We clean ventilation ducts in schools and offices. Our crews now cut extra openings to reach long runs by hand.
We want a tracked duct cleaning robot on a tether, which carries a rotary brush and shows the operator the duct.

1. We need 60 a year, at no more than 7,000 euros each for parts and assembly, with at most 5,000 euros of tooling in all.
2. It works in dry rectangular ducts 450 to 700 mm high and 400 to 550 mm wide. The brush must reach floor and roof with 50 mm of bristle bent, and stay square to the duct.
3. It goes in through openings of 300 by 400 mm, with brush and forward camera off.
4. Mass: 16 kg without the tether.
5. It takes our 600 mm brushes (core 20 mm thick, bore 12 mm, keyway 4 mm, M12 fastening). They turn both ways, at 700 rpm running free, press with 20 N, and may catch with 5 N m.
6. It travels at 8 m/min or more, turns on the spot, crosses joints 10 mm high and drags its tether with 40 N.
7. Our 13 mm tether brings 48, 24 and 12 V, 490 W continuous in all, RS-485 commands, an earth core and two twisted pairs for pictures.
8. The operator sees and lights the duct both ways. The forward camera's bracket has a 1/4-20 stud.
9. When power is cut, the brush stops and holds its height. The crew can then draw the robot out by its tether with 250 N.
10. Air is dusty, up to 40 °C. Brush static goes to earth. Openings in turning wheels follow EN ISO 13857.
11. Crews change brushes and tracks with hand tools.
12. The maker is a general machine builder with machining, sheet metal, welding, printing and assembly. It buys castings, mouldings, rubber, coatings, electronics and drives from the trade.

**Design reasoning**

**What the duct asks of the arm**

I start with the brush. A 600 mm brush that bends 50 mm of bristle against a 700 mm roof has its axis 450 mm above the floor. To pass a 300 mm opening, everything must fold well below that. A vertical mast needs 200 mm of travel and, with its carriage, is about as tall as the opening, so it loses. A single swinging arm folds flat, but tips the brush with it: 400 mm long, it would stand at 48 degrees when the brush is at 450 mm. I therefore take a parallelogram, two links a side, which keeps the brush axis level.

With the arm level the axis lies 151 mm up. Links of 400 mm swung through 62 degrees add 400 × sin 62° = 353 mm, so the axis reaches 504 mm. Links of 300 mm would stop at 416 mm and miss the roof.

The lift works hardest with the arm level. I estimate the head with its brush at 3.15 kg and the arm at 1.6 kg. Then (31 + 20) N × 0.4 m + 16 N × 0.2 m = 23.6 N m. A gear motor on the pivot could give that, but would need a brake to hold the arm without power. A lead-screw actuator locks itself. Mine pulls 1,000 N on a 41 mm lever, which shortens to 35.1 mm at both ends of the swing, so it gives at least 35 N m. The swing uses 42.2 of its 50 mm stroke, and end switches stop it.

The actuator's pull goes through one milled lever. Its hub is 49 mm wide and turns on a 10 mm shaft close to both base cheeks, so the shaft hardly bends. A cross bar on the same piece drives both upper links. The shaft and the actuator's 6 mm pins are 42CrMo4; bent in its fork, a pin sees 500 × 5.1 / 20.7 = 123 MPa.

Stiffness matters more than strength here. At 800 rpm the brush shakes the arm at 13.3 Hz. I deepen the upper links from 22 to 42 mm where they bend most, which makes that section about seven times as stiff. A flat diagonal strut braces the arm sideways. I also ask for an actuator with 10 kN/mm and a brush balanced to 0.5 mm; the buyer has yet to say whether his brushes are.

**Two motors in a hull 180 mm wide**

I take 17.9 kg for the loads, or 176 N. At a grip of 0.6, turning on the spot needs about 0.6 × 176 × 0.288 / 4 = 7.6 N m. Over the 228 mm between the tracks that is 33 N a side. Half the tether's drag adds 20 N, and friction in the track, at a quarter of its load, 22 N. On a track pitch radius of 57.3 mm this makes 4.3 N m a side.

Each drive motor is 117 mm long, so two on one axis would take 234 mm. I lay them across the hull one behind the other. The right one drives the rear wheel and the left one the front wheel, which makes both drive units the same assembly, turned half round. A short 05B chain from 10 to 20 teeth halves the motor's 60 rpm and doubles its torque. The wheel gets 5 N m at a steady 1.6 A and 10.5 N m at the 3.2 A limit. Under load the wheel turns at 26.7 rpm; with 360 mm of track a turn, that is 9.6 m/min.

At the limit the chain pulls 10.5 / 0.0256 = 410 N. That would hang on the gearbox's shaft, so the pinion's hub ends in a 15 mm journal, and a small bridge on the motor plate holds a bearing round it. The motor plate's screws sit in slots, which set the chain's slack.

At 10.5 N m a track pulls 183 N. About 100 N set in each run keeps the slack one from going loose. That loads the wheel with 200 N, and since the tension is set by hand I allow 400 N. The axle runs in two 6001 bearings 35 mm apart, and the track's centre hangs 33 mm outside them. The bending stress is 400 × 33 / 170 = 78 MPa in a 12 mm stainless axle, which yields from about 190 MPa. Its fatigue at collar and keyway, with the chain's pull and the robot's weight added, has to be worked out before release.

The idler at the other end sits on a slide with 8 mm of travel. A jack screw draws it out and three screws clamp it. The driven wheels have closed webs. The idler's has three slots, 6 by 14 mm, for a hexagon key, with the screw heads 20 mm behind its outer face. An acetal rail backs the lower run.

**A hull made without tooling**

A cast hull would spend the tooling money on patterns, and its bearing seats would still need milling. A folded steel box needs welded bosses, and those need boring afterwards. So I bolt the hull together from milled 6061: two side frames 20 mm thick, two half-round end shells, and two bulkheads that carry the inner bearings and motors. Deck and floor are laser-cut plate, drilled on the mill. Links, cheeks and lever are milled too, and wheels, caps and brush discs are turned. Apart from the hub caps, the machined aluminium in the duct is anodised. Axles and pivot pins are turned from stainless 303. The strut and the foam gaskets are cut flat by laser.

Tracks, motors, chains, actuator, cameras and camera bracket are bought. This suits 60 a year; only the track may need a mould.

**The brush head**

At 3 N m and 800 rpm the brush takes 251 W, so I buy a sealed 270 W brushless motor with a 5 to 1 gearbox. It stands bare, where the duct's air cools it. A jaw coupling rated at 9 N m joins it to a spindle in two bearings of its own, so brush loads stay off the gearbox. The brush reverses, so it is keyed, and clamped by a lock nut at 30 N m. That gives about 30 / (0.2 × 0.012) = 12.5 kN, or 176 MPa in the 9.5 mm thread relief, and about 234 with the nut's twist. The spindle is therefore quenched and tempered 42CrMo4. A 19 mm spanner holds it while the nut turns.

Left to coast after a power cut, the brush could meet a hand at the opening. Its driver therefore has a dynamic brake in the same case: a relay drops out with the tether's 48 V and switches the motor's windings from the driver to two resistors of 6.8 ohms. A diode keeps the coasting motor from holding the relay in. At 800 rpm I expect 27 V between the motor's leads, so the resistors take 2 × 27² / 6.8 = 214 W and brake the brush with about 2.5 N m. I estimate brush and rotor at 0.011 kg m². The speed then falls by nearly two thirds every 0.011 × 84 / 2.5 = 0.37 s, and friction ends the last slow turns: about 2 s in all.

**Leads, assembly and service**

A ribbed split clamp under the deck takes the tether's pull, so no connector does. The drive board and brush driver hang under the deck, and their leads end in keyed plugs. The brush lead rises in a free arch, long enough for the full lift. Its earth core and the tether's meet under one screw. A relay disconnects the drive motors when the 24 V are gone, so towing feeds nothing back.

The drive units are built first, then joined by the end shells. The deck follows with its electrics, then the arm and the head. Leads are plugged in from below before the floor closes on six screws. Wheels and tracks go on later, so a track can be changed without opening the hull.

**Check against the brief**

- Cost: not costed. Flat laser-cut pieces, bought drives, two equal drive units and the lack of casting patterns serve it. Quotes must show whether parts and assembly keep to 7,000 euros, and a mould for the track to 5,000.
- Duct size: met. The forward camera's top is at 398 mm, the treads are 260 mm wide, and the brush axis runs from 151 to 504 mm and stays level.
- Opening: met straight in, at 260 by 214 mm with the arm down, the camera's bracket taken off too and the brush lead pressed flat. Through a side hatch, its length of 770 mm is to be tested.
- Mass: missed. I estimate 17.9 kg against 16; the thick milled hull is the price of having no tooling. Hull and wheels must be milled out by more than 1.9 kg, because the 17.9 are an estimate. The wheels' webs stay closed; the milling costs machine time, and the stiffness of hull and wheels has to be worked out again.
- Brush: fit, both directions and 700 rpm running free are met. 5 N m isn't shown: the coupling bears 9, but the gearbox is specified for 3, so its peak torque must be specified too. The full 20 N is missed as a steady load: a 600 mm brush then slows down and its motor warms, so crews press that hard only briefly. The torque at 20 N has to be measured, and the motor and gearbox chosen to hold it; a bigger motor loads the arm more, its extra mass must be saved as well, and only 41 W of the 490 are spare.
- Travel: speed is met at 9.6 m/min. The torque for turning and the tether's drag is met; grip is to be tested. With its arm the robot can't turn round inside these ducts. Will the buyer accept that it backs out by its rear camera? The 10 mm joint is to be tested.
- Power: met at rated loads, by estimate: brush 270 / 0.85 = 318 W, tracks 77 W, lift 36 W, the 12 V rail 14 W and the brake's diode and relay 4 W, 449 W in all. Both tracks at their limit, or a brush that begins to catch at full speed, can take more than 490 W for moments; whether the tether's supply bears that is a question for the buyer.
- Rear view, rear light and the 1/4-20 thread: met. Forward camera and lamps stand behind a brush wider than the duct, so view and light ahead through its bristles are to be tested.
- Power cut: the height is held. The brush is braked and stands after about 2 s, by estimate. Until then a hand at the opening could meet it, so its run-down is to be tested, and the crews asked if it is short enough. Sliding the robot takes about 106 N and the tether 40 N; the bristles add to that, so the tow and the clamp's grip are to be tested.
- Dust and 40 °C: to be tested. Earthing through the brush's greased bearings: to be tested. Anodising insulates, so the bearing seats and the joints of nose, holder and motor must be left bare. Wheel openings: met, as EN ISO 13857 asks adults for 10 mm behind a 6 mm slot, and there are 20.
- Hand tools: met, with hexagon keys for a track and spanners of 18 and 19 mm for a brush.

Two weak spots remain. I estimate the arm's first mode at 15 to 17 Hz, close above the brush's 13.3 Hz. A heavier brush motor brings it closer still, so it must be measured on the first robot with that motor fitted. The long reach also leaves little weight on the rear: I estimate that, with 20 N pressing down on the brush, the robot tips forward on a slope of about 19 degrees. With the hull milled lighter and a heavier motor on the arm it tips sooner, so that slope has to be worked out again.

The model below doesn't have three changes asked for above yet: the lighter hull and wheels, the brush motor and gearbox that hold 20 N and bear 5 N m, and the bare joints for earthing. All must be in it before it is released.

design.py (build123d, millimetres) builds the pieces and their assembly, and ends with product, the parts list, where each made piece names the folder of its shop programs. Its other words: bodies: what moves as one, the first standing still; joins: how the copies of a body hold; joints: a tree, each at 0 in the pose drawn; holds_by: the pair that keeps a setting, or hand, or load; flexible: thin and springy; loops: pins that close a linkage; couples: gears, screws, belts and cables; rolls: how it runs on the floor; cables: drawn only; order: each copy with the way it comes from, and how far; show: about six seconds of the product at work; along: threaded on before the wire is fixed; in_place: wound, tied or threaded where it sits; carries: the load of its use; yearly: how many are made in a year; spec: the ratings, loads, sizes and flows of such a product; drives: what moves each axis; tools: tool points with their payload. Part 1 of 3:

FILE: design.py
"""Tethered duct cleaning robot: two ribbed tracks, each on a chain-driven wheel and a tensioning idler, a parallel arm that lifts a rotary brush, and two cameras."""

import functools
import math

from build123d import *


# Shop standards
LEAD = 0.4  # lead-in chamfer of seats and shaft ends
SLIP = 0.03  # what a sliding or running fit takes off the shaft
PRESS = 0.02  # what a press fit adds to it
PLATING = 0.02  # what nickel adds to a diameter
GAP = 0.2  # beside a piece that lies or swings between others
PITCH = {3: 0.5, 4: 0.7, 5: 0.8, 6: 1, 12: 1.75}  # ISO 261 coarse threads
CLEAR = {3: 3.4, 4: 4.5, 5: 5.5, 6: 6.6}  # ISO 273 clearance holes
FINE = 1.5  # pitch of gland and lamp threads, EN 60423
TRIPOD_D, TRIPOD_PITCH, TRIPOD_L = 6.35, 1.27, 7  # 1/4-20 UNC stud, ISO 1222
DOWEL_D, DOWEL_L = 4, 12  # ISO 2338
BEARING_BORE, BEARING_D, BEARING_W = 12, 28, 8  # 6001-2RS
BEARING_PRESS = 0.015  # M7: more would close a bearing's play
BEARING_SEAT, DOWEL_SEAT = BEARING_D - BEARING_PRESS, DOWEL_D - PRESS
DOWEL_SLIP = DOWEL_D + PRESS  # in the piece that is pushed onto the dowels
SHOULDER_D = 24  # behind a 6001's outer ring
COLLAR_D = 16  # against a 6001's inner ring; the seals run on it
KEY_W, KEY_SUNK, KEY_HUB = 4, 2.5, 1.8  # DIN 6885 on a shaft of 12
KEY_SEAT = KEY_W - PRESS  # P9: a bared key stays in its shaft
SET_SCREW_L = 5  # ISO 4026 M4, in pinions and coupling hubs
STANDOFF_AF, STANDOFF_THREAD, STANDOFF_RELIEF = 5.5, 6, 0.75  # M3

# Hull
WHEELBASE = 288
MIDDLE = WHEELBASE / 2
AXLE_Z = 62
HULL_R, HULL_Z = 48, 70  # the half-round ends
RISE = HULL_Z - AXLE_Z
BODY_HALF, FRAME_T = 70, 20  # the black middle and each red frame
FRAME_OUT = BODY_HALF + FRAME_T
DECK_Z, DECK_T = HULL_Z + HULL_R, 6
FLOOR_Z, FLOOR_T = HULL_Z - HULL_R, 4
CEILING_Z, SOLE_Z = DECK_Z - DECK_T, FLOOR_Z + FLOOR_T  # deck and floor lie on the bulkheads' edges
PLATE_GAP = 0.4  # round deck and floor
GASKET_T, GASKET_GAP = 1.5, 1  # foam, free and squeezed by a third
LEDGE_Z, SILL_Z = CEILING_Z - GASKET_GAP, SOLE_Z + GASKET_GAP  # the gaskets' seats
LEDGE = 5  # width of a gasket, and of its seat on an end shell
CAVITY_R = 33  # about an axle: inside an end shell, and a frame's pocket
SHELL_BOLT_R, SHELL_BOLT_ANGLES, SHELL_DOWEL_ANGLES = 40, (15, 45, 105), (30, 85)  # from the top
SHELL_BOLT_SUNK, SHELL_BOLT_CBORE, SHELL_THREAD, DOWEL_HOLE = 5.5, 10, 13, 8
FACE_Y = 45  # spot faces for gland and lamps, from the end's centre
TETHER_D, TETHER_GLAND, TETHER_FACE = 13, 20, 30
LAMP_X, LAMP_THREAD, LAMP_L, LAMP_FACE = 24, 16, 16, 24
LABEL_W, LABEL_T, LABEL_FROM, LABEL_TO = 50, 0.3, 10, 47  # the type plate's edges, in degrees from the top
POCKET_DEEP, BOSS_D, BOSS_DEEP = 12, 36, 7  # pocket of a frame and its bearing boss
LIP, LIP_T, LIP_L = 6, 3, WHEELBASE - 2 * LEDGE - 1  # the gaskets' seats on a frame
BULKHEAD_X, BULKHEAD_T, BULKHEAD_L, BULKHEAD_END, BULKHEAD_FILLET = 40, 10, 220, 40, 7
BULKHEAD_OUT = BULKHEAD_X + BULKHEAD_T
BULKHEAD_TOP_BOLTS, EDGE_THREAD = (-104, -52, 0, 52, 104), 10  # they hold the deck down beside the arm's cheeks and the actuator's foot
BULKHEAD_LOW_BOLTS = BULKHEAD_TOP_BOLTS[::2]
POSTS = [(-86, 39.5), (86, 39.5), (0, 0)]  # from the middle between the axles
POST_D, POST_SPIGOT, POST_SEAT, POST_THREAD = 12, 8, 3, 13
POST_L = BODY_HALF - BULKHEAD_OUT
LEAD_HOLE, LEAD_HOLES = 28, [(-23, 0), (23, 0)]  # they lighten a bulkhead; the second passes the far motor's lead with its plug
DECK_BOLTS, FLOOR_BOLTS = [[(s * (BULKHEAD_X + BULKHEAD_T / 2), MIDDLE + u) for s in (1, -1) for u in row] for row in (BULKHEAD_TOP_BOLTS, BULKHEAD_LOW_BOLTS)]
GLAND_X, GLAND_Y, DECK_GLAND = 53, 21, 16
DECK_GLANDS = [(-GLAND_X, GLAND_Y), (GLAND_X, GLAND_Y)]
GROMMET_AT, GROMMET_HOLE, LIFT_LEAD_D = (29, 234), 14, 4  # the hole passes the lead's plug
PADS, PAD_D, PAD_H = [(-42, 270), (42, 270)], 12, 12  # buffers 2 under the level arm

# Chain drive: ISO 606 05B-1
CHAIN_PITCH, ROLLER_D, CHAIN_INSIDE, CHAIN_INNER, CHAIN_W, CHAIN_H, CHAIN_PIN, TOOTH_W = 8, 5, 3, 4.8, 8.6, 7.1, 2.3, 2.8
WHEEL_TEETH, PINION_TEETH, SHORT_LINKS = 20, 10, 34
COLLAR_L = 3  # of an axle
COLLAR_X = BODY_HALF + BOSS_DEEP - COLLAR_L
SHORT_CHAIN_X = 60.5
MOTOR_D, MOTOR_GEAR, MOTOR_CAN, MOTOR_BOSS, MOTOR_PCD, MOTOR_SHAFT, MOTOR_FLAT, MOTOR_NOSE = 42, 50, 67, 25, 32, 8, 7, 22
MOTOR_WINDOW, MOTOR_SLIDE = 46, 4  # the slots' travel sets the short chain's slack
MOTOR_PLATE = (66, 60, 5)
MOTOR_CLAMPS = [(a * 27, b * 18) for a in (1, -1) for b in (1, -1)]
WASHER, WASHER_M5 = (4.3, 9, 0.8), (5.3, 10, 1)  # ISO 7089 M4 and M5, over slots and on plastic
PINION_HUB, PINION_SCREW_AT = 16, 6.5  # ISO 606 allows ten teeth a hub of 16.4
JOURNAL_D, JOURNAL_BEARING_D, JOURNAL_L, JOURNAL_LIP = 15, 24, 5, 21.5  # 6802-2RS on the pinion's hub
JOURNAL_SEAT = JOURNAL_BEARING_D - BEARING_PRESS
BRIDGE_X = BULKHEAD_OUT + MOTOR_PLATE[2]
BRIDGE_W, BRIDGE_BOSS, BRIDGE_SPAN, BRIDGE_LEG, BRIDGE_T = 16, 32, 42, 15, 6  # holds that bearing over the chain
BRIDGE_BOLTS = [(0, s * (BRIDGE_SPAN + MOTOR_PLATE[1]) / 4) for s in (1, -1)]
JOURNAL_X = BRIDGE_X + BRIDGE_LEG

# Running gear
TRACK_OUT, TRACK_W = 130, 32
TRACK_X = TRACK_OUT - TRACK_W / 2
WHEEL_R, WHEEL_W = 55, 30
WHEEL_X = TRACK_X - WHEEL_W / 2
RIB_H, RIB_FOOT, RIB_TIP, TRACK_PITCH, WHEEL_GROOVES = 3, 7.5, 5.5, 12, 30
GROOVE_D, GUIDE_W, GUIDE_DEEP = 6, 6, 6  # the wheel's grooves for the track's lugs and guide ridge
DISH_D, DISH_DEEP, WHEEL_HUB, WEB_T = 92, 14, 38, 5  # a wheel's web is closed, so that no finger gets through it
HUB_OUT = WHEEL_X + WHEEL_W - DISH_DEEP
AXLE_FROM, AXLE_TO, AXLE_THREAD = BULKHEAD_X + 1, HUB_OUT - 0.5, 14
AXLE_KEYS, KEY_L = (63, 107), 12
SEAL_W = 4
SLEEVE_X = BODY_HALF + BOSS_DEEP + BEARING_W
HUB_CAP_D, HUB_CAP_T, HUB_CAP_STEP = 26, 5, 0.5  # the step clears a bearing's outer ring
IDLER_FROM, IDLER_TO = 105, 124  # the idler's hub, with a bearing at each face
IDLER_BEARINGS = (IDLER_FROM, IDLER_TO - BEARING_W)
IDLER_HEAD = 20  # of the idler's axle
SLIDE_T, SLIDE_BOSS, SLIDE_BOSS_TO, SLIDE_TRAVEL = 8, 26, 14, 8  # the slide that tensions a track
SLIDE_PCD, SLIDE_SCREWS, KEY_SLOT, KEY_SLOT_ANGLE = 60, 3, 6, 90  # a hexagon key reaches the slide's screws through slots that EN ISO 13857 allows 20 from their heads
SLIDE_CORNERS, SLIDE_FILLET = [(38, 12), (26, 34), (5, 34), (-42, 8)], 6  # half of its outline, about the idler's axle
JACK_AT, JACK_D, JACK_L, JACK_SCREW_L = 21, 6, 16, 16  # the frame's ISO 2338 dowel, and the slide's M4 screw that bears on it
RAIL_L, RAIL_T, RAIL_TOP, RAIL_RAMP = 176, 8, -19, (12, 4)  # backs a track's lower run; heights count from the axles
RAIL_SOLE, RAIL_W = GROOVE_D / 2 - WHEEL_R, WHEEL_X + WHEEL_W - FRAME_OUT
RAIL_BOLTS = [(u, -27) for u in (-80, -28, 28, 80)]

# Arm
LIFT, LIFT_RANGE = 31, 62
LINK_L, LINK_W, LINK_T = 400, 22, 10
LINK_BACK, LINK_CREST, CREST_FILLET = 31, (60, 175), 40  # an upper link's back, over its pivots and along it: it keeps the arm's first mode above the brush's speed
PIVOT_Y, PIVOT_Z = 34, 178  # of the upper links
LOWER = (30, -35)  # from an upper pivot to the lower one
CHEEK_OUT, BASE_CHEEK_T, HEAD_CHEEK_T = 35, 10, 6
PIN_D, BUSH_D, BUSH_FLANGE, BUSH_T = 10, 12, 18, 1
END_PLAY = 0.1
LINK_X = CHEEK_OUT + GAP + BUSH_T
CAP_X = LINK_X + LINK_T + GAP
PIN_HEAD, PIN_HEAD_T, PIN_GRIP, PIN_PRESS, PIN_THREAD = 13, 2, 6, 0.04, 10
CAP_D, CAP_T, CAP_EDGE, CAP_CBORE, CAP_SUNK = 14, 6, 1.5, 7.5, 4
BASE_FRONT, BASE_KNEE, BASE_TOP, BASE_CREST, CHEEK_FILLET = 88, 136, 191, 41, 10  # outline of a base cheek
BASE_BOLTS, BASE_DOWELS, BASE_THREAD = (22, 48, 80), (35, 64), 12
BASE_X = CHEEK_OUT - BASE_CHEEK_T / 2
BAR_AT, BAR_W, BAR_BOLT, BAR_THREAD = 44, 24, 6, 13  # the lever's cross bar, along the upper links
LEVER_R, LEVER_T, LEVER_EYE, LEVER_FILLET = 41, 8, 7.5, 8  # its tongue
LEVER_CROWN, LEVER_KNEE, LEVER_CHIN = 20, 9, 18  # where its top ends and its tongue begins along the arm, and how far its hub hangs under the shaft
LEVER_HUB_W = 2 * (CHEEK_OUT - BASE_CHEEK_T) - 1
LEVER_BUSHES = (-LEVER_HUB_W / 2, LEVER_HUB_W / 2 - LEVER_T)
LEVER_ANGLE = -90 - LIFT_RANGE / 2
STRUT_W, STRUT_T = 12, 3
STRUT_FOOT, STRUT_TOP = (18, LEVER_CROWN / 2), (LINK_X + LINK_T / 2, 146)  # across and along the arm
STRUT_L = math.dist(STRUT_FOOT, STRUT_TOP)
EYE_PIN, EYE_BUSH, EYE_W, EYE_SLOT, EYE_GROOVE = 6, 8, 20, 8.4, 5  # the actuator's eyes and pins
EYE_HEAD, EYE_HEAD_T, EYE_TAIL, CLIP_T, CLIP_SLOT = 10, 2, 2.5, 0.7, 0.75
ACTUATOR_SHUT, ACTUATOR_TUBE, ACTUATOR_MOTOR, ACTUATOR_GEAR, ACTUATOR_CAN = 155, 33, 36, 30, 58
ACTUATOR_STROKE, SWITCH, SWITCH_AT = 50, (8, 4, 14), 83  # its end switches slide on the tube; they are set 4 inside each end of the stroke
LIFT_STROKE = 2 * LEVER_R * math.sin(math.radians(LIFT_RANGE / 2))
EYE_Y = PIVOT_Y + ACTUATOR_SHUT + ACTUATOR_STROKE / 2
EYE_Z = PIVOT_Z - LEVER_R * math.cos(math.radians(LIFT_RANGE / 2))
FOOT_W, FOOT_BACK, FOOT_FRONT, FOOT_T = 70, 26, 11, 12  # the actuator's foot, about its pin; it reaches out towards the bulkheads
FOOT_BAY, FOOT_BAY_FROM, FOOT_FILLET = 46, 12, 7  # between its legs, for the actuator's gear case
FOOT_BOLTS = [(s * 29, y) for s in (1, -1) for y in (-20, 5)]

# Brush head: along its axis from the upper pivot
AXIS_DROP = 27
BRUSH_MOTOR_D, BRUSH_MOTOR_L, BRUSH_MOTOR_EDGE, COVER_D, COVER_T = 57, 110, 1.5, 14, 3  # the motor stands bare in the duct's air; the cover is its rear bearing's
MOTOR_GLAND, MOTOR_GLAND_AT, MOTOR_GLAND_L = 12, 18, 20
BRUSH_GEAR_D, BRUSH_GEAR_L, BRUSH_PCD, BRUSH_SHAFT_L, REGISTER_D, REGISTER = 52, 45, 44, 25, 32, 2
HOLDER_D, HOLDER_FROM, HOLDER_TO = 62, 40, 90
HOLDER_FLAT = CHEEK_OUT - HEAD_CHEEK_T
HOLDER_CBORE, HOLDER_SUNK = 10, 8  # for the motor's screws
HOLDER_BOLTS = [(y, v) for y in (48, 76) for v in (7, -7)]
BRUSH_MOTOR_END = HOLDER_FROM - BRUSH_GEAR_L - BRUSH_MOTOR_L
HEAD_CHEEK_RIM, HEAD_CHEEK_FILLET = 12, 8  # round its pivots
NOSE_D, NOSE_FLANGE, NOSE_TO, NOSE_PCD, NOSE_THREAD = 36, 6, 180, 52, 12
COUPLING_D, COUPLING_HUB, COUPLING_GAP, SPIDER_T = 25, 11, 12, 10  # jaw coupling, size 12
COUPLING_AT = HOLDER_FROM + BRUSH_SHAFT_L + COUPLING_GAP / 2
SPINDLE_FROM, SPINDLE_COLLAR, SPINDLE_TO = 76.5, 171, 244
ABUTMENT_D, ABUTMENT_AT, FLATS = 24, NOSE_TO + 1, 19  # the brush is clamped against it; a spanner holds its flats while the nut is tightened to 30 N m
REAR_BEARING_AT, CHAMBER_D = 93, 29
CIRCLIP_GROOVE, CIRCLIP_SLOT = 11.5, 1.1  # DIN 471 12 x 1
NOSE_SEAL_W = 7
DISC_D, DISC_T, DISC_EDGE, DISC_AT = 68, 6, 2, 190
BRUSH_D, BRUSH_CORE, BRUSH_W, BRISTLE_D, BRISTLES, BRISTLE_ROWS = 600, 56, 20, 2.2, 60, (-3, -1, 1, 3)
BRUSH_AT = DISC_AT + DISC_T
BRUSH_WASHER, BRUSH_WASHER_AT = (13, 24, 2.5), BRUSH_AT + BRUSH_W + DISC_T  # ISO 7089 M12: the nut turns on steel
NUT_AT = BRUSH_WASHER_AT + BRUSH_WASHER[2]
BRUSH_THREAD, BRUSH_BORE, RELIEF_D, RELIEF_W = 12, 12.1, 9.5, 3.5  # M12, what goes over it, and its relief
RELIEF_AT = BRUSH_WASHER_AT - RELIEF_W - 0.5
SPINDLE_KEY_AT, TAIL_KEY_AT, TAIL_KEY_L = BRUSH_AT + BRUSH_W / 2, COUPLING_AT + (COUPLING_GAP + COUPLING_HUB) / 2, 10

# Rear camera box
BOX_W, BOX_H, BOX_R, BOX_Z = 78, 80, 10, 165
BOX_REAR, BOX_FRONT, PLATE_T, PLATE_EDGE = -42, -6, 4, 1
BOX_L = BOX_FRONT - BOX_REAR - PLATE_T
BOX_Y = (BOX_REAR + BOX_FRONT) / 2
BOX_ROOM, BOX_ROOM_R, BOX_WALL = (56, 62), 6, 5
BOX_BOLTS, BOX_THREAD = [(a * 33, b * 24) for a in (1, -1) for b in (1, -1)], 10
EAR_L, EAR_H, EAR_BOLT = 17, 22, 9
WINDOW_UP, WINDOW_OPEN, WINDOW_D, WINDOW_T, WINDOW_PLAY = 16, 27, 30, 2, 0.2
LENS_DOWN, LENS_THREAD, LENS_PITCH = 15, 14, 1
LENS_HOLE, LENS_NUT, LENS_NUT_T = 14.2, 17, 2.5  # the camera is turned upright, and locked by a nut behind the plate
CONDUIT_Y, CONDUIT_D, CONDUIT_BORE, CONDUIT_L = -16, 13, 9, 18
CONDUIT_GRIP, CONDUIT_SEAT, CONDUIT_Z = 12.5, 3, 109  # its seats in box and shell squeeze its wall by an eighth
LAMP_BOARD, LAMP_BOARD_BOLTS, LAMP_SOCKET, LAMP_POST = (54, 24), [(-22, 0), (22, 0)], (-1.3, -8), 20

# Camera bracket
BRACKET_FOOT, BRACKET_LOWER, BRACKET_UPPER, BRACKET_WRIST = 39, 94, 84, 23
BRACKET_LEAN, BRACKET_DROOP = 3.5, 4
BRACKET_TUBE, BRACKET_SLEEVE, BRACKET_HUB, BRACKET_HUB_W, BRACKET_KNOB = 8.5, 12, 21, 11, 24
FOOT_BALL, WRIST_BALL = 9, 8
BRACKET_SEAM, TIE_AT, TIE_W, TIE_T, CAMERA_LEAD_D = 58, 31, 2.5, 1, 2.5  # the lower tube's joint, and the tie of the camera's lead on the upper
BALL_D, BALL_SEAT = 44, 21

# Electrics: all hang under the deck, and are reached and plugged through the floor's opening
BOARD, BOARD_T, BOARD_R, BOARD_HOLE, BOARD_POST = (68, 90), 1.6, 3, 3.2, 10  # it passes between the motors
BOARD_BOLTS = [(a * 29, b * 40) for a in (1, -1) for b in (1, -1)]
SOCKETS = {"supply": (-21, 30), "tether": (-4.5, 31), "rear lamp": (7.5, 31), "rear camera": (16.5, 31), "front camera": (26, 31), "right motor": (-27, 10), "left motor": (2, -5),
           "left lamp": (-25, -33), "brush": (-13, -41), "right lamp": (13, -33), "lift": (26, -29)}  # on the drive board, whose y looks to the rear
HEAT_BLOCK, HEAT_AT, HEAT_SCREW_AT = (26, 18), (-18.5, -9), 5.5  # behind the tracks' bridges, it leads their heat to the deck
GAP_PAD_T, GAP_PAD_GAP = 2, 1.6  # between it and the board, free and squeezed by a fifth
HEAT_BLOCK_T = BOARD_POST - GAP_PAD_GAP
HEAT_BOLTS = [(0, s * HEAT_SCREW_AT) for s in (1, -1)]
DRIVER, DRIVER_Y, DRIVER_BASE, DRIVER_SOCKET = (72, 38, 40), 262, 3, (8, 28)  # its case also holds the brush's brake
DRIVER_BOLTS = [(a * 32, b * 14) for a in (1, -1) for b in (1, -1)]
CLAMP_Y, CLAMP_W, CLAMP_T, CLAMP_CAP, CLAMP_BORE, CLAMP_GAP = 21, 34, 30, 12, 11.5, 1  # the bore is 1.5 under the tether's jacket, and the gap is left to tighten
CLAMP_GROOVE, CLAMP_GROOVES = (15, 4), [(0, y) for y in (-8.5, 0, 8.5)]  # the jacket swells into them, between four ribs
CLAMP_BOLTS = [(-12, 0), (12, 0)]
BLOCK_BOLTS = [(x, s * 9) for x, _ in CLAMP_BOLTS for s in (1, -1)]
EARTH_AT, TERMINAL_T, TERMINAL_L = (0, 45), 1, 14
PLUG_D = 36  # of the tether's plug

# The brush lead, and its marker above the deck's gland
BRUSH_LEAD_D, MARKER_Z, MARKER_L, MARKER_T = 7, 160, 12, 0.5


def polar(r, degrees):
    return r * math.cos(math.radians(degrees)), r * math.sin(math.radians(degrees))


def circle_of(d, count, first=0):
    return [polar(d / 2, first + k * 360 / count) for k in range(count)]


def tangent(point, centre, r, sense):
    """Where a line from a point touches a circle; sense 1 is anticlockwise from the point."""
    way = Vector(point) - Vector(centre)
    x, y = polar(r, math.degrees(math.atan2(way.Y, way.X) + sense * math.acos(r / way.length)))
    return centre[0] + x, centre[1] + y


def pitch_radius(teeth):
    return CHAIN_PITCH / 2 / math.sin(math.pi / teeth)


def short_chain_span():
    """The distance of axle and motor at which the short chain closes."""
    span = SHORT_LINKS * CHAIN_PITCH / 4
    for _ in range(20):
        a = math.asin((pitch_radius(WHEEL_TEETH) - pitch_radius(PINION_TEETH)) / span)
        span = (SHORT_LINKS - WHEEL_TEETH * (0.5 + a / math.pi) - PINION_TEETH * (0.5 - a / math.pi)) * CHAIN_PITCH / 2 / math.cos(a)
    return span


SHORT_SPAN = short_chain_span()
MOTOR_U = SHORT_SPAN - MIDDLE  # a side's own motor, from the middle
AXLE = [(-MIDDLE, 0)]  # a side's driven axle; its idler is at the other end
SLIDE_BOLTS = circle_of(SLIDE_PCD, SLIDE_SCREWS, 180)
FRAME_THREADS = [(MIDDLE + u, v) for u, v in SLIDE_BOLTS] + RAIL_BOLTS
JACK = [(MIDDLE + JACK_AT, 0)]
MOTOR_BOLTS = circle_of(MOTOR_PCD, 4, 45)
NOSE_BOLTS = circle_of(NOSE_PCD, 4, 45)
BRUSH_MOTOR_BOLTS = circle_of(BRUSH_PCD, 4)
MOTOR_GLAND_SPOT = polar(MOTOR_GLAND_AT, 45)
SHELL_BOLTS = [polar(SHELL_BOLT_R, 90 + a) for a in SHELL_BOLT_ANGLES]
SHELL_DOWELS = [polar(SHELL_BOLT_R, 90 + a) for a in SHELL_DOWEL_ANGLES]
PROUD_BOLTS, SUNK_BOLTS = [[(s * (u - MIDDLE), v + RISE) for u, v in SHELL_BOLTS] for s in (1, -1)]  # a frame's screws beside its wheel, and under its idler's slide
FRAME_DOWELS = [(s * (u - MIDDLE), v + RISE) for s in (1, -1) for u, v in SHELL_DOWELS]
DECK_CHEEK_BOLTS = [(s * BASE_X, y) for s in (1, -1) for y in BASE_BOLTS]
DECK_CHEEK_DOWELS = [(s * BASE_X, y) for s in (1, -1) for y in BASE_DOWELS]
DECK_FOOT_BOLTS = [(x, EYE_Y + y) for x, y in FOOT_BOLTS]
DECK_BOARD_BOLTS = [(x, MIDDLE + y) for x, y in BOARD_BOLTS]
DECK_HEAT_BOLTS = [(HEAT_AT[0] + x, MIDDLE - HEAT_AT[1] + y) for x, y in HEAT_BOLTS]
DECK_DRIVER_BOLTS = [(x, DRIVER_Y + y) for x, y in DRIVER_BOLTS]
DECK_BLOCK_BOLTS = [(x, CLAMP_Y + y) for x, y in BLOCK_BOLTS]
LEVER_PIN = polar(LEVER_R, LEVER_ANGLE)
BAR_BOLTS = [(BAR_AT + s * BAR_BOLT, 0) for s in (1, -1)]
UP = (Align.CENTER, Align.CENTER, Align.MIN)
DOWN = (Align.CENTER, Align.CENTER, Align.MAX)
X, Y, Z = Vector(1, 0, 0), Vector(0, 1, 0), Vector(0, 0, 1)


# Features

def facing(way, points):
    """Places whose z axis looks along way."""
    return [Plane(origin=tuple(p), z_dir=way).location for p in points]


def on_top(z, spots):
    return facing(Z, [(x, y, z) for x, y in spots])


def from_below(z, spots):
    return facing(-Z, [(x, y, z) for x, y in spots])


def drilled(places, d, depth=None):
    with Locations(*places):
        Hole(d / 2, depth)


def seat(places, d, depth=None):
    """A reamed or bored hole with its lead-in."""
    with Locations(*places):
        CounterSinkHole(d / 2, d / 2 + LEAD, depth, 90)


def tapped(places, m, depth=None):
    """A blind thread is drilled three pitches deeper."""
    drilled(places, m, depth)
    if depth:
        drilled(places, m - PITCH[m], depth + 3 * PITCH[m])


def countersunk(places, m):
    """For an ISO 10642 head."""
    with Locations(*places):
        CounterSinkHole(CLEAR[m] / 2, 1.125 * m, None, 90)


def turned(*corners):
    """Revolves a half section about z. A corner is (diameter, z), or (diameter, z, chamfer)."""
    points = [Vector(c[0] / 2, c[1]) for c in corners]
    outline = []
    for k, (c, p) in enumerate(zip(corners, points)):
        if len(c) == 3:
            outline += [p + (q - p).normalized() * c[2] for q in (points[k - 1], points[(k + 1) % len(points)])]
        else:
            outline.append(p)
    with BuildSketch(Plane.XZ) as half:
        Polygon(*[(p.X, p.Y) for p in outline], align=None)
    revolve(half.sketch, axis=Axis.Z)


def shaft_keyway(z, length):
    with BuildSketch(Plane.YZ.offset(BEARING_BORE / 2 - KEY_SUNK)) as way:
        with Locations((0, z)):
            SlotOverall(length, KEY_SEAT, rotation=90)
    extrude(way.sketch, amount=BEARING_BORE, mode=Mode.SUBTRACT)


def hub_keyway(d, width, deep):
    Box(d / 2 + deep, width, 2 * WHEELBASE, align=(Align.MIN, Align.CENTER, Align.CENTER), mode=Mode.SUBTRACT)


def hexagon(across, z, high):
    with BuildSketch(Plane.XY.offset(z)) as flats:
        RegularPolygon(across / 2, 6, major_radius=False)
    extrude(flats.sketch, amount=high)


# Hull

def make_side_frame():
    """z = 0 is the face against the shells; x runs along the robot, from the middle between the axles."""
    with BuildPart() as frame:
        with BuildSketch():
            with Locations((0, RISE)):
                SlotCenterToCenter(WHEELBASE, 2 * HULL_R)
        extrude(amount=FRAME_T)
        with BuildSketch():  # lips for the gaskets
            with Locations((0, LEDGE_Z - AXLE_Z - LIP_T / 2)):
                SlotOverall(LIP_L, LIP_T)
            with Locations((0, (SILL_Z - AXLE_Z - CAVITY_R) / 2)):
                SlotOverall(LIP_L, AXLE_Z - SILL_Z - CAVITY_R)
        extrude(amount=-LIP)
        with BuildSketch():  # pocket for the pinion's bridge and the far motor's tail, round the middle post's boss
            SlotCenterToCenter(WHEELBASE, 2 * CAVITY_R)
            Circle(COLLAR_D / 2, mode=Mode.SUBTRACT)
        extrude(amount=POCKET_DEEP, mode=Mode.SUBTRACT)
        with BuildSketch(Plane.XY.offset(BOSS_DEEP)):
            with Locations(*AXLE):
                Circle(BOSS_D / 2)
        extrude(amount=POCKET_DEEP - BOSS_DEEP)
        seat(from_below(BOSS_DEEP, AXLE), BEARING_SEAT, BEARING_W)
        seat(on_top(FRAME_T, AXLE), SHOULDER_D)  # takes the lip seal
        seat(on_top(FRAME_T, JACK), JACK_D - PRESS)
        tapped(on_top(FRAME_T, FRAME_THREADS), 5)
        seat(from_below(0, POSTS), POST_SPIGOT, POST_SEAT)
        tapped(from_below(0, POSTS), 4, POST_THREAD)
        seat(from_below(0, FRAME_DOWELS), DOWEL_SLIP, DOWEL_HOLE)
        drilled(on_top(FRAME_T, PROUD_BOLTS), CLEAR[5])
        with Locations(*on_top(FRAME_T, SUNK_BOLTS)):
            CounterBoreHole(CLEAR[5] / 2, SHELL_BOLT_CBORE / 2, SHELL_BOLT_SUNK)
    return frame.part


def end_shell():
    """Half round about x, bulging to -y."""
    with BuildPart() as shell:
        with BuildSketch(Plane.YZ):
            Circle(HULL_R)
            with Locations((0, -RISE)):
                Circle(CAVITY_R, mode=Mode.SUBTRACT)
            Rectangle(HULL_R, 2 * HULL_R, align=(Align.MIN, Align.CENTER), mode=Mode.SUBTRACT)
            with Locations((0, CAVITY_R - RISE)):  # ledge and sill for the gaskets
                Rectangle(LEDGE, LEDGE_Z - AXLE_Z - CAVITY_R, align=Align.MIN)
            with Locations((0, SILL_Z - HULL_Z)):
                Rectangle(LEDGE, AXLE_Z - SILL_Z - CAVITY_R, align=Align.MIN)
        extrude(amount=BODY_HALF, both=True)
        for s in (1, -1):
            tapped(facing(X * s, [(s * BODY_HALF, y, z) for y, z in SHELL_BOLTS]), 5, SHELL_THREAD)
            seat(facing(X * s, [(s * BODY_HALF, y, z) for y, z in SHELL_DOWELS]), DOWEL_SEAT, DOWEL_HOLE)
    return shell.part


def port(x, thread, face):
    """A spot face and a thread through an end shell."""
    with Locations(*facing(-Y, [(x, -FACE_Y, 0)])):
        Cylinder(face / 2, HULL_R, align=UP, mode=Mode.SUBTRACT)
        Hole(thread / 2, CAVITY_R)


def make_rear_shell():
    with BuildPart() as shell:
        add(end_shell())
        port(0, TETHER_GLAND, TETHER_FACE)
        conduit = on_top(CONDUIT_Z - HULL_Z, [(0, CONDUIT_Y)])
        with Locations(*conduit):
            Cylinder(CONDUIT_GRIP / 2, HULL_R, align=UP, mode=Mode.SUBTRACT)
        drilled(conduit, CONDUIT_BORE, CAVITY_R)
    return shell.part


def make_front_shell():
    with BuildPart() as shell:
        add(end_shell())
        for s in (1, -1):
            port(s * LAMP_X, LAMP_THREAD, LAMP_FACE)
    return shell.part


def hull_plate():
    """The outline of deck and floor."""
    with Locations((0, MIDDLE)):
        RectangleRounded(2 * (BODY_HALF - PLATE_GAP), WHEELBASE - 2 * PLATE_GAP, 1)


def make_deck():
    with BuildPart() as deck:
        with BuildSketch():
            hull_plate()
        extrude(amount=DECK_T)
        drilled(on_top(DECK_T, DECK_BOLTS + DECK_BLOCK_BOLTS + DECK_HEAT_BOLTS), CLEAR[4])
        drilled(on_top(DECK_T, DECK_CHEEK_BOLTS + DECK_FOOT_BOLTS), CLEAR[5])
        seat(on_top(DECK_T, DECK_CHEEK_DOWELS), DOWEL_SLIP)
        drilled(on_top(DECK_T, DECK_GLANDS), DECK_GLAND)  # M16 x 1.5
        drilled(on_top(DECK_T, [GROMMET_AT]), GROMMET_HOLE)
        tapped(on_top(DECK_T, PADS + [EARTH_AT]), 4)
        tapped(on_top(DECK_T, DECK_BOARD_BOLTS + DECK_DRIVER_BOLTS), 3)
    return deck.part


def make_hull_gasket():
    """One under the deck and one on the floor; cut oversize, so that its edge bears on frames and shells."""
    with BuildPart() as gasket:
        with BuildSketch():
            Rectangle(2 * (BODY_HALF + GAP), WHEELBASE + 2 * GAP)
            RectangleRounded(2 * (BODY_HALF - LEDGE), WHEELBASE - 2 * LEDGE, 4, mode=Mode.SUBTRACT)
        extrude(amount=GASKET_T)
    return gasket.part


def make_floor():
    """The service cover: it carries nothing, and goes on when all is wired."""
    with BuildPart() as floor:
        with BuildSketch():
            hull_plate()
        extrude(amount=FLOOR_T)
        countersunk(from_below(0, FLOOR_BOLTS), 4)
    return floor.part


def clamp_half(high):
    """Half of the tether's clamp: the tether runs along y through the origin."""
    split = math.copysign(CLAMP_GAP / 2, high)
    with BuildSketch(Plane.XZ) as section:
        with Locations((0, (split + high) / 2)):
            Rectangle(CLAMP_W, abs(high - split))
        Circle(CLAMP_BORE / 2, mode=Mode.SUBTRACT)
    extrude(section.sketch, amount=CLAMP_T / 2, both=True)
    with BuildSketch() as grooves:
        with Locations(*CLAMP_GROOVES):
            SlotOverall(*CLAMP_GROOVE)
    extrude(grooves.sketch, amount=CLAMP_GROOVE[0] / 2, both=True, mode=Mode.SUBTRACT)


def make_clamp_block():
    """Takes the tether's pull to the deck when the robot is drawn back by it."""
    with BuildPart() as block:
        clamp_half(CEILING_Z - HULL_Z)
        tapped(from_below(CLAMP_GAP / 2, CLAMP_BOLTS) + on_top(CEILING_Z - HULL_Z, BLOCK_BOLTS), 4, EDGE_THREAD)
    return block.part


def make_clamp_cap():
    with BuildPart() as cap:
        clamp_half(-CLAMP_CAP)
        drilled(from_below(-CLAMP_CAP, CLAMP_BOLTS), CLEAR[4])
    return cap.part


def make_bulkhead():
    """Carries the axle's inner bearing and the motor; its edges take deck and floor. z = 0 is its inner face."""
    with BuildPart() as plate:
        with BuildSketch() as outline:
            with Locations((0, (CEILING_Z + SOLE_Z) / 2 - AXLE_Z)):
                RectangleRounded(BULKHEAD_L, CEILING_Z - SOLE_Z, 2)
            with Locations((-MIDDLE / 2, 0)):
                SlotCenterToCenter(MIDDLE, BULKHEAD_END)
            fillet([v for v in outline.vertices() if abs(v.X + BULKHEAD_L / 2) + abs(abs(v.Y) - BULKHEAD_END / 2) < GAP], BULKHEAD_FILLET)
            with Locations((MOTOR_U, 0), (-MOTOR_U, 0)):  # its own motor, and the tail of the other side's
                SlotCenterToCenter(MOTOR_SLIDE, MOTOR_WINDOW, mode=Mode.SUBTRACT)
            with Locations(*[(MOTOR_U + u, v) for u, v in MOTOR_CLAMPS]):
                SlotCenterToCenter(MOTOR_SLIDE, CLEAR[4], mode=Mode.SUBTRACT)
        extrude(amount=BULKHEAD_T)
        seat(on_top(BULKHEAD_T, AXLE), BEARING_SEAT, BEARING_W)
        drilled(on_top(BULKHEAD_T, AXLE), SHOULDER_D)
        seat(on_top(BULKHEAD_T, POSTS), POST_SPIGOT, POST_SEAT)
        drilled(on_top(BULKHEAD_T, POSTS), CLEAR[4])
        seat(on_top(BULKHEAD_T, LEAD_HOLES) + from_below(0, LEAD_HOLES), LEAD_HOLE)
        for way, z, row in ((Y, CEILING_Z, BULKHEAD_TOP_BOLTS), (-Y, SOLE_Z, BULKHEAD_LOW_BOLTS)):
            tapped(facing(way, [(u, z - AXLE_Z, BULKHEAD_T / 2) for u in row]), 4, EDGE_THREAD)
    return plate.part


def make_post():
    spigot, reach = POST_SPIGOT - SLIP, POST_SEAT - 0.5
    with BuildPart() as post:
        turned((CLEAR[4], -reach), (spigot, -reach, LEAD), (spigot, 0), (POST_D, 0, LEAD), (POST_D, POST_L, LEAD), (spigot, POST_L), (spigot, POST_L + reach, LEAD), (CLEAR[4], POST_L + reach))
    return post.part


def make_motor_plate():
    with BuildPart() as plate:
        with BuildSketch():
            RectangleRounded(*MOTOR_PLATE[:2], 5)
            Circle((MOTOR_BOSS + GAP) / 2, mode=Mode.SUBTRACT)
        extrude(amount=MOTOR_PLATE[2])
        countersunk(on_top(MOTOR_PLATE[2], MOTOR_BOLTS), 4)
        tapped(on_top(MOTOR_PLATE[2], MOTOR_CLAMPS + BRIDGE_BOLTS), 4)
    return plate.part


def make_pinion_bridge():
    """Takes the chain's pull off the gearbox's shaft. z = 0 lies on the motor plate; it centres itself on the pinion before its screws are tightened."""
    with BuildPart() as bridge:
        with BuildSketch() as outline:
            RectangleRounded(BRIDGE_W, MOTOR_PLATE[1], 4)
            Circle(BRIDGE_BOSS / 2)
            fillet([v for v in outline.vertices() if abs(abs(v.X) - BRIDGE_W / 2) < GAP and abs(v.Y) < BRIDGE_BOSS / 2], 6)
        extrude(amount=BRIDGE_LEG + BRIDGE_T)
        Box(2 * BRIDGE_BOSS, BRIDGE_SPAN, BRIDGE_LEG, align=UP, mode=Mode.SUBTRACT)
        seat(from_below(BRIDGE_LEG, [(0, 0)]), JOURNAL_SEAT, JOURNAL_L)
        Hole(JOURNAL_LIP / 2)
        drilled(from_below(0, BRIDGE_BOLTS), CLEAR[4])
    return bridge.part


def make_type_plate():
    with BuildPart() as label:
        with BuildSketch(Plane.YZ):
            Circle(HULL_R + LABEL_T)
            Circle(HULL_R, mode=Mode.SUBTRACT)
            Polygon((0, 0), polar(2 * HULL_R, 90 + LABEL_FROM), polar(2 * HULL_R, 90 + LABEL_TO), align=None, mode=Mode.INTERSECT)
        extrude(amount=LABEL_W / 2, both=True)
        with BuildSketch():  # notch round the conduit
            SlotCenterToCenter(-2 * CONDUIT_Y, CONDUIT_D + 2, rotation=90)
        extrude(amount=2 * HULL_R, mode=Mode.SUBTRACT)
    return label.part


# Running gear

def make_axle():
    """z counts from the robot's middle plane."""
    collar_to = COLLAR_X + COLLAR_L
    with BuildPart() as axle:
        turned((0, AXLE_FROM), (BEARING_BORE, AXLE_FROM, LEAD), (BEARING_BORE, COLLAR_X), (COLLAR_D, COLLAR_X, LEAD), (COLLAR_D, collar_to, LEAD), (BEARING_BORE, collar_to),
               (BEARING_BORE, SLEEVE_X), (BEARING_BORE - SLIP, SLEEVE_X), (BEARING_BORE - SLIP, AXLE_TO, LEAD), (0, AXLE_TO))
        tapped(on_top(AXLE_TO, [(0, 0)]), 5, AXLE_THREAD)
        for z in AXLE_KEYS:
            shaft_keyway(z, KEY_L)
    return axle.part


def make_seal_sleeve():
    """Spaces the wheel from the bearing; the lip seal runs on it."""
    long = WHEEL_X - SLEEVE_X
    with BuildPart() as sleeve:
        turned((BEARING_BORE, 0, LEAD), (COLLAR_D, 0, LEAD), (COLLAR_D, long, LEAD), (BEARING_BORE, long, LEAD))
    return sleeve.part


def track_wheel(inner, outer, web):
    """The rim with its grooves, between the corners of the inner and the outer side; it is hollowed round the hub up to a web, whose outer face is given."""
    guide, groove_d = (WHEEL_W - GUIDE_W) / 2, 2 * (WHEEL_R - GUIDE_DEEP)
    turned(*inner, (2 * WHEEL_R, 0, LEAD), (2 * WHEEL_R, guide), (groove_d, guide), (groove_d, guide + GUIDE_W), (2 * WHEEL_R, guide + GUIDE_W), (2 * WHEEL_R, WHEEL_W, LEAD), (DISH_D, WHEEL_W, LEAD), *outer)
    with PolarLocations(WHEEL_R, WHEEL_GROOVES):
        Hole(GROOVE_D / 2)
    with BuildSketch() as hollow:
        Circle(DISH_D / 2)
        Circle(WHEEL_HUB / 2, mode=Mode.SUBTRACT)
    extrude(hollow.sketch, amount=web - WEB_T, mode=Mode.SUBTRACT)


def make_wheel():
    hub = WHEEL_W - DISH_DEEP
    with BuildPart() as wheel:
        track_wheel([(BEARING_BORE, 0, LEAD)], [(DISH_D, hub), (BEARING_BORE, hub, LEAD)], hub)
        hub_keyway(BEARING_BORE, KEY_W, KEY_HUB)
    return wheel.part


def make_idler():
    """Runs on two bearings, with a shoulder between them; its inner dish clears the slide's screws."""
    low, high = IDLER_FROM - WHEEL_X, IDLER_TO - WHEEL_X
    with BuildPart() as idler:
        track_wheel([(SHOULDER_D, low + BEARING_W), (BEARING_SEAT, low + BEARING_W), (BEARING_SEAT, low, LEAD), (DISH_D, low), (DISH_D, 0, LEAD)],
                    [(DISH_D, high), (BEARING_SEAT, high, LEAD), (BEARING_SEAT, high - BEARING_W), (SHOULDER_D, high - BEARING_W)], high)
        with BuildSketch(Plane.XY.offset(high)):  # for the key, wherever the slide stands
            with PolarLocations(SLIDE_PCD / 2, SLIDE_SCREWS, KEY_SLOT_ANGLE):
                SlotCenterToCenter(SLIDE_TRAVEL, KEY_SLOT)
        extrude(amount=-WEB_T, mode=Mode.SUBTRACT)
    return idler.part


def make_idler_axle():
    """Pressed into the slide from behind; z counts from the robot's middle plane."""
    head, grip, journal = FRAME_OUT + GAP + PIN_HEAD_T, COLLAR_D + PIN_PRESS, BEARING_BORE - SLIP
    with BuildPart() as axle:
        turned((0, FRAME_OUT + GAP), (IDLER_HEAD, FRAME_OUT + GAP, LEAD), (IDLER_HEAD, head), (grip, head), (grip, IDLER_FROM, LEAD), (journal, IDLER_FROM), (journal, IDLER_TO + GAP, LEAD), (0, IDLER_TO + GAP))
        tapped(on_top(IDLER_TO + GAP, [(0, 0)]), 5, AXLE_THREAD)
    return axle.part


def make_idler_slide():
    """z = 0 lies on the frame, and x points to the robot's end. The jack screw draws it that way until the track is taut, and three screws clamp it."""
    with BuildPart() as slide:
        with BuildSketch() as outline:
            Polygon(*SLIDE_CORNERS, *[(u, -v) for u, v in reversed(SLIDE_CORNERS)], align=None)
            fillet(outline.vertices(), SLIDE_FILLET)
            with Locations(*SLIDE_BOLTS):
                SlotCenterToCenter(SLIDE_TRAVEL, CLEAR[5], mode=Mode.SUBTRACT)
            with Locations((JACK_AT, 0)):
                SlotCenterToCenter(SLIDE_TRAVEL, JACK_D + END_PLAY, mode=Mode.SUBTRACT)
        extrude(amount=SLIDE_T)
        Cylinder(SLIDE_BOSS / 2, SLIDE_BOSS_TO, align=UP)
        drilled(from_below(0, [(0, 0)]), IDLER_HEAD + 1, GAP + PIN_HEAD_T)
        seat(from_below(GAP + PIN_HEAD_T, [(0, 0)]), COLLAR_D)
        drilled(facing(X, [(SLIDE_CORNERS[0][0], 0, SLIDE_T / 2)]), 4, SLIDE_CORNERS[0][0] - JACK_AT)  # M4
    return slide.part


def make_slide_rail():
    """The track's lugs slide on its sole, and the guide ridge in its groove. z = 0 lies on the frame."""
    ramp = [(RAIL_L / 2 - RAIL_RAMP[0], RAIL_SOLE), (RAIL_L / 2, RAIL_SOLE + RAIL_RAMP[1]), (RAIL_L / 2, RAIL_TOP)]
    with BuildPart() as rail:
        with BuildSketch():
            Polygon(*ramp, *[(-u, v) for u, v in reversed(ramp)], align=None)
        extrude(amount=RAIL_W)
        with Locations((0, RAIL_SOLE + RAIL_T, RAIL_T)):  # leaves the flange and the foot
            Box(2 * RAIL_L, RAIL_W, RAIL_W, align=(Align.CENTER, Align.MIN, Align.MIN), mode=Mode.SUBTRACT)
        with Locations((0, GUIDE_DEEP - WHEEL_R, TRACK_X - FRAME_OUT)):
            Box(2 * RAIL_L, GUIDE_DEEP, GUIDE_W, align=(Align.CENTER, Align.MAX, Align.CENTER), mode=Mode.SUBTRACT)
        drilled(on_top(RAIL_T, RAIL_BOLTS), CLEAR[5])
    return rail.part


def make_hub_cap():
    with BuildPart() as cap:
        turned((0, 0), (COLLAR_D, 0), (COLLAR_D, HUB_CAP_STEP), (HUB_CAP_D, HUB_CAP_STEP, LEAD), (HUB_CAP_D, HUB_CAP_T, 1.5), (0, HUB_CAP_T))
        countersunk(on_top(HUB_CAP_T, [(0, 0)]), 5)
    return cap.part


def make_track():
    """Endless rubber belt on aramid cords: ribs outside, round lugs and a guide ridge inside."""
    straight = WHEELBASE // TRACK_PITCH
    places = [Location((k * TRACK_PITCH - MIDDLE, 0), 90) for k in range(straight)] + [Location((MIDDLE, 0), 90 - k * 360 / WHEEL_GROOVES) for k in range(WHEEL_GROOVES // 2)]
    places += [Rot(0, 0, 180) * p for p in places]
    root = AXLE_Z - RIB_H
    with BuildPart() as track:
        with BuildSketch():
            SlotCenterToCenter(WHEELBASE, 2 * root)
            SlotCenterToCenter(WHEELBASE, 2 * WHEEL_R, mode=Mode.SUBTRACT)
            with Locations(*places):
                Polygon((root - 0.5, -RIB_FOOT / 2), (AXLE_Z, -RIB_TIP / 2), (AXLE_Z, RIB_TIP / 2), (root - 0.5, RIB_FOOT / 2), align=None)
                with Locations((WHEEL_R, 0)):
                    Circle(GROOVE_D / 2 - GAP)
        extrude(amount=TRACK_W / 2, both=True)
        with BuildSketch():
            SlotCenterToCenter(WHEELBASE, 2 * WHEEL_R + 2)
            SlotCenterToCenter(WHEELBASE, 2 * (WHEEL_R - GUIDE_DEEP) + 1, mode=Mode.SUBTRACT)
        extrude(amount=GUIDE_W / 2 - 0.5, both=True)
    return track.part


# Arm

def make_base_cheek_right():
    """x and y are the robot's y and z; z = 0 is the inner face."""
    with BuildPart() as cheek:
        with BuildSketch() as outline:
            Polygon((BOX_FRONT, DECK_Z), (BASE_FRONT, DECK_Z), (BASE_FRONT, BASE_KNEE), (BASE_CREST, BASE_TOP), (BOX_FRONT, BASE_TOP), align=None)
            fillet([v for v in outline.vertices() if v.Y > DECK_Z + 1], CHEEK_FILLET)
        extrude(amount=BASE_CHEEK_T)
        lower = (PIVOT_Y + LOWER[0], PIVOT_Z + LOWER[1])
        seat(on_top(BASE_CHEEK_T, [(PIVOT_Y, PIVOT_Z), lower]), PIN_D)
        drilled(from_below(0, [lower]), PIN_HEAD + 1, BASE_CHEEK_T - PIN_GRIP)  # for the pin's head
        seat(from_below(BASE_CHEEK_T - PIN_GRIP, [lower]), PIN_D)  # its lead-in clears the fillet under that head
        tapped(on_top(BASE_CHEEK_T, [(BOX_FRONT + EAR_BOLT, BOX_Z)]), 5)
        tapped(facing(-Y, [(y, DECK_Z, BASE_CHEEK_T / 2) for y in BASE_BOLTS]), 5, BASE_THREAD)
        seat(facing(-Y, [(y, DECK_Z, BASE_CHEEK_T / 2) for y in BASE_DOWELS]), DOWEL_SEAT, DOWEL_HOLE)
    return cheek.part


def make_base_cheek_left():
    with BuildPart() as cheek:
        add(mirror(make_base_cheek_right(), Plane.XY, mode=Mode.PRIVATE))
    return cheek.part


def link_seats():
    ends = [(0, 0), (LINK_L, 0)]
    seat(on_top(LINK_T / 2, ends) + from_below(-LINK_T / 2, ends), BUSH_D)


def make_lower_link():
    with BuildPart() as link:
        with BuildSketch():
            with Locations((LINK_L / 2, 0)):
                SlotCenterToCenter(LINK_L, LINK_W)
        extrude(amount=LINK_T / 2, both=True)
        link_seats()
    return link.part


def make_upper_link():
    """Deepest where it bends most; the thread in its back takes the strut."""
    rise, fall = [(u, LINK_BACK) for u in LINK_CREST]
    with BuildPart() as link:
        with BuildSketch() as outline:
            with Locations((LINK_L / 2, 0)):
                SlotCenterToCenter(LINK_L, LINK_W)
            Polygon((0, 0), (LINK_L, 0), tangent(fall, (LINK_L, 0), LINK_W / 2, -1), fall, rise, tangent(rise, (0, 0), LINK_W / 2, 1), align=None)
            fillet(outline.vertices().group_by(Axis.Y)[-1], CREST_FILLET)
        extrude(amount=LINK_T / 2, both=True)
        link_seats()
        drilled(on_top(LINK_T / 2, BAR_BOLTS), CLEAR[5])
        tapped(facing(Y, [(STRUT_TOP[1], LINK_BACK, 0)]), 4, EDGE_THREAD)
    return link.part

def make_lever():
    """Tongue, hub and cross bar in one piece. The actuator pulls the tongue's eye, the hub turns on the arm's shaft close to both cheeks, and the bar carries the upper links; x runs along them."""
    knee, crown, half = (LEVER_KNEE, -LINK_W / 2), (0, LINK_BACK), LINK_W / 2
    front, rear = BAR_AT + BAR_W / 2, BAR_AT - BAR_W / 2
    with BuildPart() as lever:
        with BuildSketch() as profile:
            Polygon(LEVER_PIN, tangent(knee, LEVER_PIN, LEVER_EYE, -1), knee, (front, -half), (front, half), (rear, half), (LEVER_CROWN, LINK_BACK), crown, tangent(crown, LEVER_PIN, LEVER_EYE, 1), align=None)
            fillet(profile.vertices().filter_by(lambda v: -GAP < v.X < BAR_AT), LEVER_FILLET)
            with Locations(LEVER_PIN):
                Circle(LEVER_EYE)
        extrude(amount=LEVER_HUB_W / 2, both=True)
        with Locations((0, -LEVER_CHIN, LEVER_HUB_W / 2), (0, -LEVER_CHIN, -LEVER_HUB_W / 2)):  # leaves the tongue
            Box(2 * LEVER_R, LEVER_R, LEVER_HUB_W - LEVER_T, align=(Align.CENTER, Align.MAX, Align.CENTER), mode=Mode.SUBTRACT)
        with Locations((BAR_AT, 0)):
            Box(BAR_W, LINK_W, 2 * LINK_X)
        seat(on_top(LEVER_HUB_W / 2, [(0, 0)]) + from_below(-LEVER_HUB_W / 2, [(0, 0)]), BUSH_D)
        seat(on_top(LEVER_T / 2, [LEVER_PIN]), EYE_BUSH)
        tapped(on_top(LINK_X, BAR_BOLTS) + from_below(-LINK_X, BAR_BOLTS), 5, BAR_THREAD)
        tapped(facing(Y, [(STRUT_FOOT[1], LINK_BACK, STRUT_FOOT[0])]), 4, EDGE_THREAD)
    return lever.part


def make_strut():
    with BuildPart() as strut:
        with BuildSketch():
            with Locations((STRUT_L / 2, 0)):
                SlotCenterToCenter(STRUT_L, STRUT_W)
            with Locations((0, 0), (STRUT_L, 0)):
                Circle(CLEAR[4] / 2, mode=Mode.SUBTRACT)
        extrude(amount=STRUT_T)
    return strut.part


def make_pivot_pin():
    """z = 0 is under the head; the first length is pressed into a cheek, the link turns on the rest."""
    end = PIN_GRIP + CAP_X - CHEEK_OUT
    with BuildPart() as pin:
        turned((0, -PIN_HEAD_T), (PIN_HEAD, -PIN_HEAD_T, LEAD), (PIN_HEAD, 0), (PIN_D + PIN_PRESS, 0), (PIN_D + PIN_PRESS, PIN_GRIP - 0.5), (PIN_D - SLIP, PIN_GRIP), (PIN_D - SLIP, end, LEAD), (0, end))
        tapped(on_top(end, [(0, 0)]), 4, PIN_THREAD)
    return pin.part


def make_arm_shaft():
    """Bears the actuator's whole pull, just inside the cheeks."""
    d = PIN_D - SLIP - PLATING
    with BuildPart() as shaft:
        turned((0, -CAP_X), (d, -CAP_X, LEAD), (d, CAP_X, LEAD), (0, CAP_X))
        tapped(on_top(CAP_X, [(0, 0)]) + from_below(-CAP_X, [(0, 0)]), 4, PIN_THREAD)
    return shaft.part


def make_pivot_cap():
    with BuildPart() as cap:
        turned((CLEAR[4], 0), (CAP_D, 0), (CAP_D, CAP_T, CAP_EDGE), (CAP_CBORE, CAP_T), (CAP_CBORE, CAP_T - CAP_SUNK), (CLEAR[4], CAP_T - CAP_SUNK))
    return cap.part


def make_actuator_pin():
    """With a groove for a DIN 6799 clip."""
    d, groove = EYE_PIN - SLIP - PLATING, EYE_W + GAP
    with BuildPart() as pin:
        turned((0, -EYE_HEAD_T), (EYE_HEAD, -EYE_HEAD_T, LEAD), (EYE_HEAD, 0), (d, 0), (d, groove), (EYE_GROOVE, groove), (EYE_GROOVE, groove + CLIP_SLOT), (d, groove + CLIP_SLOT),
               (d, groove + EYE_TAIL, LEAD), (0, groove + EYE_TAIL))
    return pin.part


def make_actuator_foot():
    """z = 0 lies on the deck, under the pin."""
    high = EYE_Z - DECK_Z
    with BuildPart() as foot:
        with BuildSketch() as outline:
            with Locations((0, (FOOT_FRONT - FOOT_BACK) / 2)):
                Rectangle(FOOT_W, FOOT_BACK + FOOT_FRONT)
            with Locations((0, -FOOT_BAY_FROM)):
                Rectangle(FOOT_BAY, FOOT_BACK, align=(Align.CENTER, Align.MAX), mode=Mode.SUBTRACT)
            fillet(outline.vertices().group_by(Axis.Y)[1], FOOT_FILLET)
        extrude(amount=FOOT_T)
        with BuildSketch(Plane.YZ):  # the tab
            with Locations((0, high)):
                Circle(LEVER_EYE)
            Polygon((-LEVER_EYE, FOOT_T), (FOOT_FRONT, FOOT_T), (FOOT_FRONT, FOOT_T + 4), (LEVER_EYE * math.cos(math.radians(25)), high + LEVER_EYE * math.sin(math.radians(25))), (-LEVER_EYE, high), align=None)
        extrude(amount=LEVER_T / 2, both=True)
        seat(facing(X, [(LEVER_T / 2, 0, high)]), EYE_BUSH)
        tapped(on_top(FOOT_T, FOOT_BOLTS), 5)
    return foot.part


# Brush head; z of its round pieces counts along the brush axis from the upper pivot

def make_head_cheek_right():
    """x runs along the brush axis from the upper pivot; z = 0 lies on the holder's flat."""
    rim, low = HEAD_CHEEK_RIM, LOWER[1] - HEAD_CHEEK_RIM
    with BuildPart() as cheek:
        with BuildSketch() as outline:
            Polygon((LOWER[0] - rim, low), (HOLDER_TO, low), (HOLDER_TO, -rim), (rim, rim), (-rim, rim), (-rim, -rim), align=None)
            fillet(outline.vertices(), HEAD_CHEEK_FILLET)
        extrude(amount=HEAD_CHEEK_T)
        seat(on_top(HEAD_CHEEK_T, [(0, 0), LOWER]) + from_below(0, [(0, 0), LOWER]), PIN_D)
        countersunk(on_top(HEAD_CHEEK_T, [(y, v - AXIS_DROP) for y, v in HOLDER_BOLTS]), 4)
    return cheek.part


def make_head_cheek_left():
    with BuildPart() as cheek:
        add(mirror(make_head_cheek_right(), Plane.XY, mode=Mode.PRIVATE))
    return cheek.part


def make_motor_holder():
    """One bore centres both the gearbox and the nose, and houses the coupling."""
    with BuildPart() as holder:
        turned((REGISTER_D, HOLDER_FROM, LEAD), (HOLDER_D, HOLDER_FROM, 1), (HOLDER_D, HOLDER_TO, LEAD), (REGISTER_D, HOLDER_TO, LEAD))
        Box(2 * HOLDER_FLAT, 2 * HOLDER_D, 4 * HOLDER_TO, mode=Mode.INTERSECT)  # flats for the cheeks
        with Locations(*on_top(HOLDER_TO, BRUSH_MOTOR_BOLTS)):
            CounterBoreHole(CLEAR[5] / 2, HOLDER_CBORE / 2, HOLDER_SUNK, HOLDER_TO)
        tapped(on_top(HOLDER_TO, NOSE_BOLTS), 4, NOSE_THREAD)
        for s in (1, -1):
            tapped(facing(X * s, [(s * HOLDER_FLAT, v, y) for y, v in HOLDER_BOLTS]), 4, EDGE_THREAD)
    return holder.part


def make_nose():
    """Carries the spindle's two bearings and its seal."""
    rear, flange, front_seat = HOLDER_TO - REGISTER, HOLDER_TO + NOSE_FLANGE, SPINDLE_COLLAR - BEARING_W
    with BuildPart() as nose:
        turned((CHAMBER_D, rear, LEAD), (REGISTER_D - SLIP, rear, LEAD), (REGISTER_D - SLIP, HOLDER_TO), (HOLDER_D, HOLDER_TO, LEAD), (HOLDER_D, flange, LEAD), (NOSE_D + 4, flange), (NOSE_D, flange + 2),
               (NOSE_D, NOSE_TO, 1), (BEARING_SEAT, NOSE_TO, LEAD), (BEARING_SEAT, front_seat), (SHOULDER_D, front_seat), (SHOULDER_D, REAR_BEARING_AT + BEARING_W), (BEARING_SEAT, REAR_BEARING_AT + BEARING_W),
               (BEARING_SEAT, REAR_BEARING_AT), (CHAMBER_D, REAR_BEARING_AT - 2))
        drilled(on_top(flange, NOSE_BOLTS), CLEAR[4])
    return nose.part


def make_spindle():
    """The brush's seat ends in M12, as brushes are sold."""
    tail, clip = BEARING_BORE - SLIP, REAR_BEARING_AT - CIRCLIP_SLOT
    with BuildPart() as spindle:
        turned((0, SPINDLE_FROM), (tail, SPINDLE_FROM, LEAD), (tail, clip), (CIRCLIP_GROOVE, clip), (CIRCLIP_GROOVE, REAR_BEARING_AT), (BEARING_BORE, REAR_BEARING_AT),
               (BEARING_BORE, SPINDLE_COLLAR), (COLLAR_D, SPINDLE_COLLAR, LEAD), (COLLAR_D, ABUTMENT_AT), (ABUTMENT_D, ABUTMENT_AT, LEAD), (ABUTMENT_D, DISC_AT, LEAD), (BRUSH_THREAD, DISC_AT),
               (BRUSH_THREAD, RELIEF_AT), (RELIEF_D, RELIEF_AT), (RELIEF_D, RELIEF_AT + RELIEF_W), (BRUSH_THREAD, RELIEF_AT + RELIEF_W), (BRUSH_THREAD, SPINDLE_TO, 1.2), (0, SPINDLE_TO))
        Box(FLATS, 2 * ABUTMENT_D, 4 * SPINDLE_TO, mode=Mode.INTERSECT)  # the spanner's flats
        shaft_keyway(TAIL_KEY_AT, TAIL_KEY_L)
        shaft_keyway(SPINDLE_KEY_AT, KEY_L)
    return spindle.part


def make_brush_disc():
    with BuildPart() as disc:
        turned((BRUSH_BORE, 0, LEAD), (DISC_D, 0, LEAD), (DISC_D, DISC_T, DISC_EDGE), (BRUSH_BORE, DISC_T, LEAD))
    return disc.part
